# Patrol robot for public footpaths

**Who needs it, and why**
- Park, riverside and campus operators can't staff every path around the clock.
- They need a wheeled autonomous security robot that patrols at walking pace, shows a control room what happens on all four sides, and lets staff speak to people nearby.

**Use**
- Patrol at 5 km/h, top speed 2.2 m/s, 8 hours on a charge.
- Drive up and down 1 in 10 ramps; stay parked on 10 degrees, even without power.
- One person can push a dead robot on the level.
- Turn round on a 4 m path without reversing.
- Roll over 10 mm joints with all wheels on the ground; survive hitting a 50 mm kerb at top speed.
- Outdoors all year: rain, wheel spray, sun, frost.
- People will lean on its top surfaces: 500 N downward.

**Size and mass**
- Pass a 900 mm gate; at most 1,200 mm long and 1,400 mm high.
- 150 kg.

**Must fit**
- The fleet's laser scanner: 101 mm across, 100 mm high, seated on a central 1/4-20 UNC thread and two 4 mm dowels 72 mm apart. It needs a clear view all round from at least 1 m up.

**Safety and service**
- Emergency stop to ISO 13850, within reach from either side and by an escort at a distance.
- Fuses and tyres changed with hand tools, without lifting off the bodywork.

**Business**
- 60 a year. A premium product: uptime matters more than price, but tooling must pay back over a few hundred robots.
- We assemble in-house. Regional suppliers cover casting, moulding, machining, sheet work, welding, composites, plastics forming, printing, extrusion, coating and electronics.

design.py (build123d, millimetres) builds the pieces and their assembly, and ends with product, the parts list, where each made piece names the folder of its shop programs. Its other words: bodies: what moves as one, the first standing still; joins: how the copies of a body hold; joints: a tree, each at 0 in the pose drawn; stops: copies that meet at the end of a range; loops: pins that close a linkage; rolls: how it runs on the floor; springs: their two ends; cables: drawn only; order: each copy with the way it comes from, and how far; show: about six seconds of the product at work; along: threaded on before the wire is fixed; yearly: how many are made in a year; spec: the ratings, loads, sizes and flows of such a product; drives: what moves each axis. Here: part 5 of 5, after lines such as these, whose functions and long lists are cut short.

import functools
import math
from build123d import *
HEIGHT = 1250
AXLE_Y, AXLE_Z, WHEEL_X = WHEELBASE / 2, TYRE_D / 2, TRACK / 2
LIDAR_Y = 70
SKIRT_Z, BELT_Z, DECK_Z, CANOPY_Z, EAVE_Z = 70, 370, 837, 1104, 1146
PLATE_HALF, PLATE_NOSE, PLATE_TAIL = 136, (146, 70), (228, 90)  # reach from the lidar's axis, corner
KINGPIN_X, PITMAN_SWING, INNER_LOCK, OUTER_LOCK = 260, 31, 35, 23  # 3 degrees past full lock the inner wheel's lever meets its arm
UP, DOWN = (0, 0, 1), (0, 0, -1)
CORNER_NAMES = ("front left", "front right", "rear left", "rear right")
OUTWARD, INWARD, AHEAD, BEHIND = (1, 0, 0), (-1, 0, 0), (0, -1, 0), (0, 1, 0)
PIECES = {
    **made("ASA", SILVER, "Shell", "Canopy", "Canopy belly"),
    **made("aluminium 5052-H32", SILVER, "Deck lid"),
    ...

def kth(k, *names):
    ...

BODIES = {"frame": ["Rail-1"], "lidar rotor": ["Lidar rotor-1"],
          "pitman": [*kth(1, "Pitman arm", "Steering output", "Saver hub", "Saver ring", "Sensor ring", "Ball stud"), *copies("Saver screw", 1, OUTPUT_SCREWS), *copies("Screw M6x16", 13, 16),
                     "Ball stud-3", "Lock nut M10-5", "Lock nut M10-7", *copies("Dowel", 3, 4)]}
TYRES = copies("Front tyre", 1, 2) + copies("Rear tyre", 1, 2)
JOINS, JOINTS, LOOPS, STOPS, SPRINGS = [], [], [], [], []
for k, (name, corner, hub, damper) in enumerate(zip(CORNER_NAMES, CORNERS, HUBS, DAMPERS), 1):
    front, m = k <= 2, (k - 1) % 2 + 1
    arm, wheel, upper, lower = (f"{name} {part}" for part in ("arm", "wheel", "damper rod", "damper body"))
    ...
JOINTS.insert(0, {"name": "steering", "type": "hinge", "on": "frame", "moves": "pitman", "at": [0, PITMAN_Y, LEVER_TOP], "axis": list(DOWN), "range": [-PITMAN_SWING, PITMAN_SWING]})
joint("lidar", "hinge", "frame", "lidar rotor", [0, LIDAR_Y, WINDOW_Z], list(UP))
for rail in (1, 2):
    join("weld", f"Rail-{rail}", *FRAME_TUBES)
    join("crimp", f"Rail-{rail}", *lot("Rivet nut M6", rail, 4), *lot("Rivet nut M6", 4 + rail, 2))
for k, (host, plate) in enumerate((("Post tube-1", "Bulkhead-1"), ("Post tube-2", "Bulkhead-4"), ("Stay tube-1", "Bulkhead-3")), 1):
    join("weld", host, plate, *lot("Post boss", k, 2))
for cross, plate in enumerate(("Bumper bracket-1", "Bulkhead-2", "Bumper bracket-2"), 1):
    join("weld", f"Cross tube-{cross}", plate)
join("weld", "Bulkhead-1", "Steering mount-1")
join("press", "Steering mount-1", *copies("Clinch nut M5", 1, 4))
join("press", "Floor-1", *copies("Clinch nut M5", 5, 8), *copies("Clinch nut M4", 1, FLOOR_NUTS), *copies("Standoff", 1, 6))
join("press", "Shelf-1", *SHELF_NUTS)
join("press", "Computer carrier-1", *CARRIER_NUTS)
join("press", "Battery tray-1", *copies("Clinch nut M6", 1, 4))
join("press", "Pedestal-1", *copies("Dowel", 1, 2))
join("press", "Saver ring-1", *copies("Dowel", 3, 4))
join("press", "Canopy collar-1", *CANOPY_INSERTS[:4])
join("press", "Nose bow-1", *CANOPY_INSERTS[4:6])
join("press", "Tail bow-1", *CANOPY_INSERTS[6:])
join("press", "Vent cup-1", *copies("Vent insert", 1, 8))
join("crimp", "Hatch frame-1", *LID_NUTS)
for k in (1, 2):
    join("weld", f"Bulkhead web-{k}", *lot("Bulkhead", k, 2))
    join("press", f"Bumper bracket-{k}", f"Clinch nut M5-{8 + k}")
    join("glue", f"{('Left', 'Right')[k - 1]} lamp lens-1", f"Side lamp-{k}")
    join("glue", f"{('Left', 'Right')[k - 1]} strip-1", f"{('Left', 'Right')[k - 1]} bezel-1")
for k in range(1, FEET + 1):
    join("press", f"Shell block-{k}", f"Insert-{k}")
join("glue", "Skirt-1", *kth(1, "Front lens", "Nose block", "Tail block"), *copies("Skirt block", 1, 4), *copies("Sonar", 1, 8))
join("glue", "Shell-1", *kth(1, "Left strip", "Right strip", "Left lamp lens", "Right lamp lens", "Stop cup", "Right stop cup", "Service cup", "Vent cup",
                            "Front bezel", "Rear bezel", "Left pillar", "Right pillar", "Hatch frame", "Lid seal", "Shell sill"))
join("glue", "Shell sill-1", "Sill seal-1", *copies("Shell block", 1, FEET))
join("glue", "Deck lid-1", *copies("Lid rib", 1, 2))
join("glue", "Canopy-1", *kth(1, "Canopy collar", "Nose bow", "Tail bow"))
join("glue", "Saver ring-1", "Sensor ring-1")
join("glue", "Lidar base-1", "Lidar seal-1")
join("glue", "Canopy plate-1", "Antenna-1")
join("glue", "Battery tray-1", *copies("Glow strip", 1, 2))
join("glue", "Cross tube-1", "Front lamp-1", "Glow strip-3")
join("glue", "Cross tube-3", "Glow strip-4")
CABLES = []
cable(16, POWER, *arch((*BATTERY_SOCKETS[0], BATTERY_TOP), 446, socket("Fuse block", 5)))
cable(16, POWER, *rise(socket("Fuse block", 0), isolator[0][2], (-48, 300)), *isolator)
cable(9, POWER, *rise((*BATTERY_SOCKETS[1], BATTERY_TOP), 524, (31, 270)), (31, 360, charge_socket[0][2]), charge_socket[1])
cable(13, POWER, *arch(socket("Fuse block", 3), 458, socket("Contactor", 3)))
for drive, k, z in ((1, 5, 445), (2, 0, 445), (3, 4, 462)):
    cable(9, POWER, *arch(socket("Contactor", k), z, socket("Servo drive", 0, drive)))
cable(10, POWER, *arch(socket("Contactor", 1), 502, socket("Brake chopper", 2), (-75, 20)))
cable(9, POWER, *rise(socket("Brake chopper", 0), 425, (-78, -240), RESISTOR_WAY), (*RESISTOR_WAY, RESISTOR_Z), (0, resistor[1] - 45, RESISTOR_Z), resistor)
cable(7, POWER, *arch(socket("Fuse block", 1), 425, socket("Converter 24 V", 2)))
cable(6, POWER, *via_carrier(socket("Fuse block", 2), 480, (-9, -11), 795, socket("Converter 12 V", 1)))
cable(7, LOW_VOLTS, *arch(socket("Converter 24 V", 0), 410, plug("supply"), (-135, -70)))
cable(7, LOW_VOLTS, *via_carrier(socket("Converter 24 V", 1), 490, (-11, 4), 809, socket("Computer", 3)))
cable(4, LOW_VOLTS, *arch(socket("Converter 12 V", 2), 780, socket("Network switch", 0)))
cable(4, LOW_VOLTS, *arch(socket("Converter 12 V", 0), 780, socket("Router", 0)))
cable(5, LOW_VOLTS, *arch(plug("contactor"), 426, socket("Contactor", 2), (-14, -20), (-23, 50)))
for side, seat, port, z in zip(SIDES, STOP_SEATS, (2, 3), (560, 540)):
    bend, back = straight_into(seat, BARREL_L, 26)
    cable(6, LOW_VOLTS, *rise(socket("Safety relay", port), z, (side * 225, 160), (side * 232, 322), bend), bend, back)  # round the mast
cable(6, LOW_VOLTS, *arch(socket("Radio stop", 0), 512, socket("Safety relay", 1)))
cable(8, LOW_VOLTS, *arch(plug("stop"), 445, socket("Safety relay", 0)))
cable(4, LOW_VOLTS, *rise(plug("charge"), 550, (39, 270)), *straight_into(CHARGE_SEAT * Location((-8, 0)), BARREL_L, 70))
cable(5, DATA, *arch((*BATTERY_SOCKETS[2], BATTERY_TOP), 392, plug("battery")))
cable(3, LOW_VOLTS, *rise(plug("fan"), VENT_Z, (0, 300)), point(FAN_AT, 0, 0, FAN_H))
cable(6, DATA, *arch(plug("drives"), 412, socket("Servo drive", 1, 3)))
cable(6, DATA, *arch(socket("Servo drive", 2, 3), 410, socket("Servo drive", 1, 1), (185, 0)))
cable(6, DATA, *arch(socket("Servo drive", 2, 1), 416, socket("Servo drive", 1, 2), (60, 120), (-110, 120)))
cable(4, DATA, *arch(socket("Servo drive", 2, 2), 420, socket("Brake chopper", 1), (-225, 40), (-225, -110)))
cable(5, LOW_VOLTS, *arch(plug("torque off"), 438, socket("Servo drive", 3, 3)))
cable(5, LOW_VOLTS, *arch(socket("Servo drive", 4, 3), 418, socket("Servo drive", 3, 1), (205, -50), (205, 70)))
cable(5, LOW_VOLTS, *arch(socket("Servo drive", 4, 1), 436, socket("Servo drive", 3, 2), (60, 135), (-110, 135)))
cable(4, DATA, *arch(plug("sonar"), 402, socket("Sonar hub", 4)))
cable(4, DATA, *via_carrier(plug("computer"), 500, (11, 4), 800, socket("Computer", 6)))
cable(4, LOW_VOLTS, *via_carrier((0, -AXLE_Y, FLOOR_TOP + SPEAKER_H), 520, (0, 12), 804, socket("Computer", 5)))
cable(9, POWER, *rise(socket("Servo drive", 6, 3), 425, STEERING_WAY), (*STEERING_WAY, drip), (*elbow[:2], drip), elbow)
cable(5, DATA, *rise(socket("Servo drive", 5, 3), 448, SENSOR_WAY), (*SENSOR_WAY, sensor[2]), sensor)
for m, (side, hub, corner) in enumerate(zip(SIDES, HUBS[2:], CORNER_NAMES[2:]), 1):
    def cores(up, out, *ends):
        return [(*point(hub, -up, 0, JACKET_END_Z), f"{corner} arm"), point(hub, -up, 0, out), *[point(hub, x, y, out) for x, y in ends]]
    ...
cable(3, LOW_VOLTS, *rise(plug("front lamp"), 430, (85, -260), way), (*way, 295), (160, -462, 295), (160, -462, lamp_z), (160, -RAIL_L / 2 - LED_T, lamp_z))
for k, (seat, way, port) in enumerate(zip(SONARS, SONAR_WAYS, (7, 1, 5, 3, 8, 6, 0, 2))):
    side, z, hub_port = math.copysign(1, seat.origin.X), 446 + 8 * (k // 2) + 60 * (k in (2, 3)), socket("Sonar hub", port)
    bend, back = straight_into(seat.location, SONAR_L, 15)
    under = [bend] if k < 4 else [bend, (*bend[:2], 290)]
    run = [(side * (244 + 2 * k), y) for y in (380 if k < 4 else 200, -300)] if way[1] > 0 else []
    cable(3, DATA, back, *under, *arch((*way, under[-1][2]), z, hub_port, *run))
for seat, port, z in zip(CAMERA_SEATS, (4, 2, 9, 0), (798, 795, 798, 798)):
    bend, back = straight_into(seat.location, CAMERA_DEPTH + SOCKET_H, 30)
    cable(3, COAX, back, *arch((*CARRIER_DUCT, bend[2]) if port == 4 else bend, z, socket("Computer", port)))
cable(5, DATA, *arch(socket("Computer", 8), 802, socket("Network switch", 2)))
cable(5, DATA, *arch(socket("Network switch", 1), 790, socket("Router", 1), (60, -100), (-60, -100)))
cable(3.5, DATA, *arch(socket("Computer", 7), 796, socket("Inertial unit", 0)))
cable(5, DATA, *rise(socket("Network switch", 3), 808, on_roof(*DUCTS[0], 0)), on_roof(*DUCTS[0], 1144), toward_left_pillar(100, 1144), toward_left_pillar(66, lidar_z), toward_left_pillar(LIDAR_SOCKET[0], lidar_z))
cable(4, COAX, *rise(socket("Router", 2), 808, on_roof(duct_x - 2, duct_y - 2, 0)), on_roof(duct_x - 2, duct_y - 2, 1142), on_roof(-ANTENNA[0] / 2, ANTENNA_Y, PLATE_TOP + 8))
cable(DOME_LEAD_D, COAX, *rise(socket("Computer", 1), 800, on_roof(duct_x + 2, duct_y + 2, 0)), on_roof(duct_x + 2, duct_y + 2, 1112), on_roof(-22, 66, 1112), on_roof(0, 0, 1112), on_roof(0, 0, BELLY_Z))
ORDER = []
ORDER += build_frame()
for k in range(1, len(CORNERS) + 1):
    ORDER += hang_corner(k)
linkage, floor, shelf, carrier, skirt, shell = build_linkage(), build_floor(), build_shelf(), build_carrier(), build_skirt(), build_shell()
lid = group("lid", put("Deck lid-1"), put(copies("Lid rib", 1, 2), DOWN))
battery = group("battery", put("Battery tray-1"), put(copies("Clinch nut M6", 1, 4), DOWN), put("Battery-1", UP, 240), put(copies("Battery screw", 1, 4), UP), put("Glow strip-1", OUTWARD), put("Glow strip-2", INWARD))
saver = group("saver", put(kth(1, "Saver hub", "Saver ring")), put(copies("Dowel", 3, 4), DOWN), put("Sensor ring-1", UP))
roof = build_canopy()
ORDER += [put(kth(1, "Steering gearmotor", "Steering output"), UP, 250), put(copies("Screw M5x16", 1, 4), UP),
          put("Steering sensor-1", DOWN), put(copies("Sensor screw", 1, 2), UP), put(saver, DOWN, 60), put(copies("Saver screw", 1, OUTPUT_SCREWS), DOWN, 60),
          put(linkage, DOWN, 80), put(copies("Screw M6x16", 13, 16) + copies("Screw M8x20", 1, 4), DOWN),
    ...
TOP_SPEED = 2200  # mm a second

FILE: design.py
product = {
    "name": "GOALIE autonomous patrol robot",
    "yearly": 60,
    "pieces": PIECES,
    "bodies": BODIES,
    "joins": JOINS,
    "joints": JOINTS,
    "loops": LOOPS,
    "stops": STOPS,
    "springs": SPRINGS,
    "drives": [
        *[{"joint": f"{name} wheel", "by": kth(m, "Stator", "Magnet ring"), "rated": 18, "peak": 40, "speed": round(math.degrees(TOP_SPEED / AXLE_Z)), "brake": True} for m, name in enumerate(CORNER_NAMES[2:], 1)],
        {"joint": "steering", "by": kth(1, "Steering gearmotor", "Steering output"), "rated": 25, "peak": 50, "speed": 60},
        {"joint": "lidar", "by": kth(1, "Lidar base", "Lidar rotor"), "rated": 0.02, "peak": 0.05, "speed": 3600},
    ],
    "rolls": {"along": list(AHEAD), "wheels": [[f"{name} wheel", copy] for name, copy in zip(CORNER_NAMES, TYRES)]},
    "cables": CABLES,
    "order": ORDER,
    "show": [
        {"light": True, "seconds": 0.5},
        {"move": {"roll": 600, "lidar": 720}, "seconds": 1.5},
        {"move": {"steering": PITMAN_SWING, "roll": 800, "lidar": 1200}, "seconds": 1},
        {"move": {"steering": -PITMAN_SWING, "roll": 1100, "lidar": 1920}, "seconds": 1.5},
        {"move": {"steering": 0, "roll": 1600, "lidar": 2640}, "seconds": 1.5},
    ],
    "spec": {"size": [780, 1090, HEIGHT], "grams": 150000, "volts": 51.2, "watts": 220, "run_hours": 8,
             "loads": [{"on": "Deck lid-1", "newtons": 500, "way": list(DOWN)},  # a passer-by leans on the deck, or on the canopy's nose
                       {"on": "Canopy-1", "newtons": 500, "way": list(DOWN), "at": [0, LIDAR_Y - PLATE_NOSE[0], EAVE_Z + 5]}]},
}
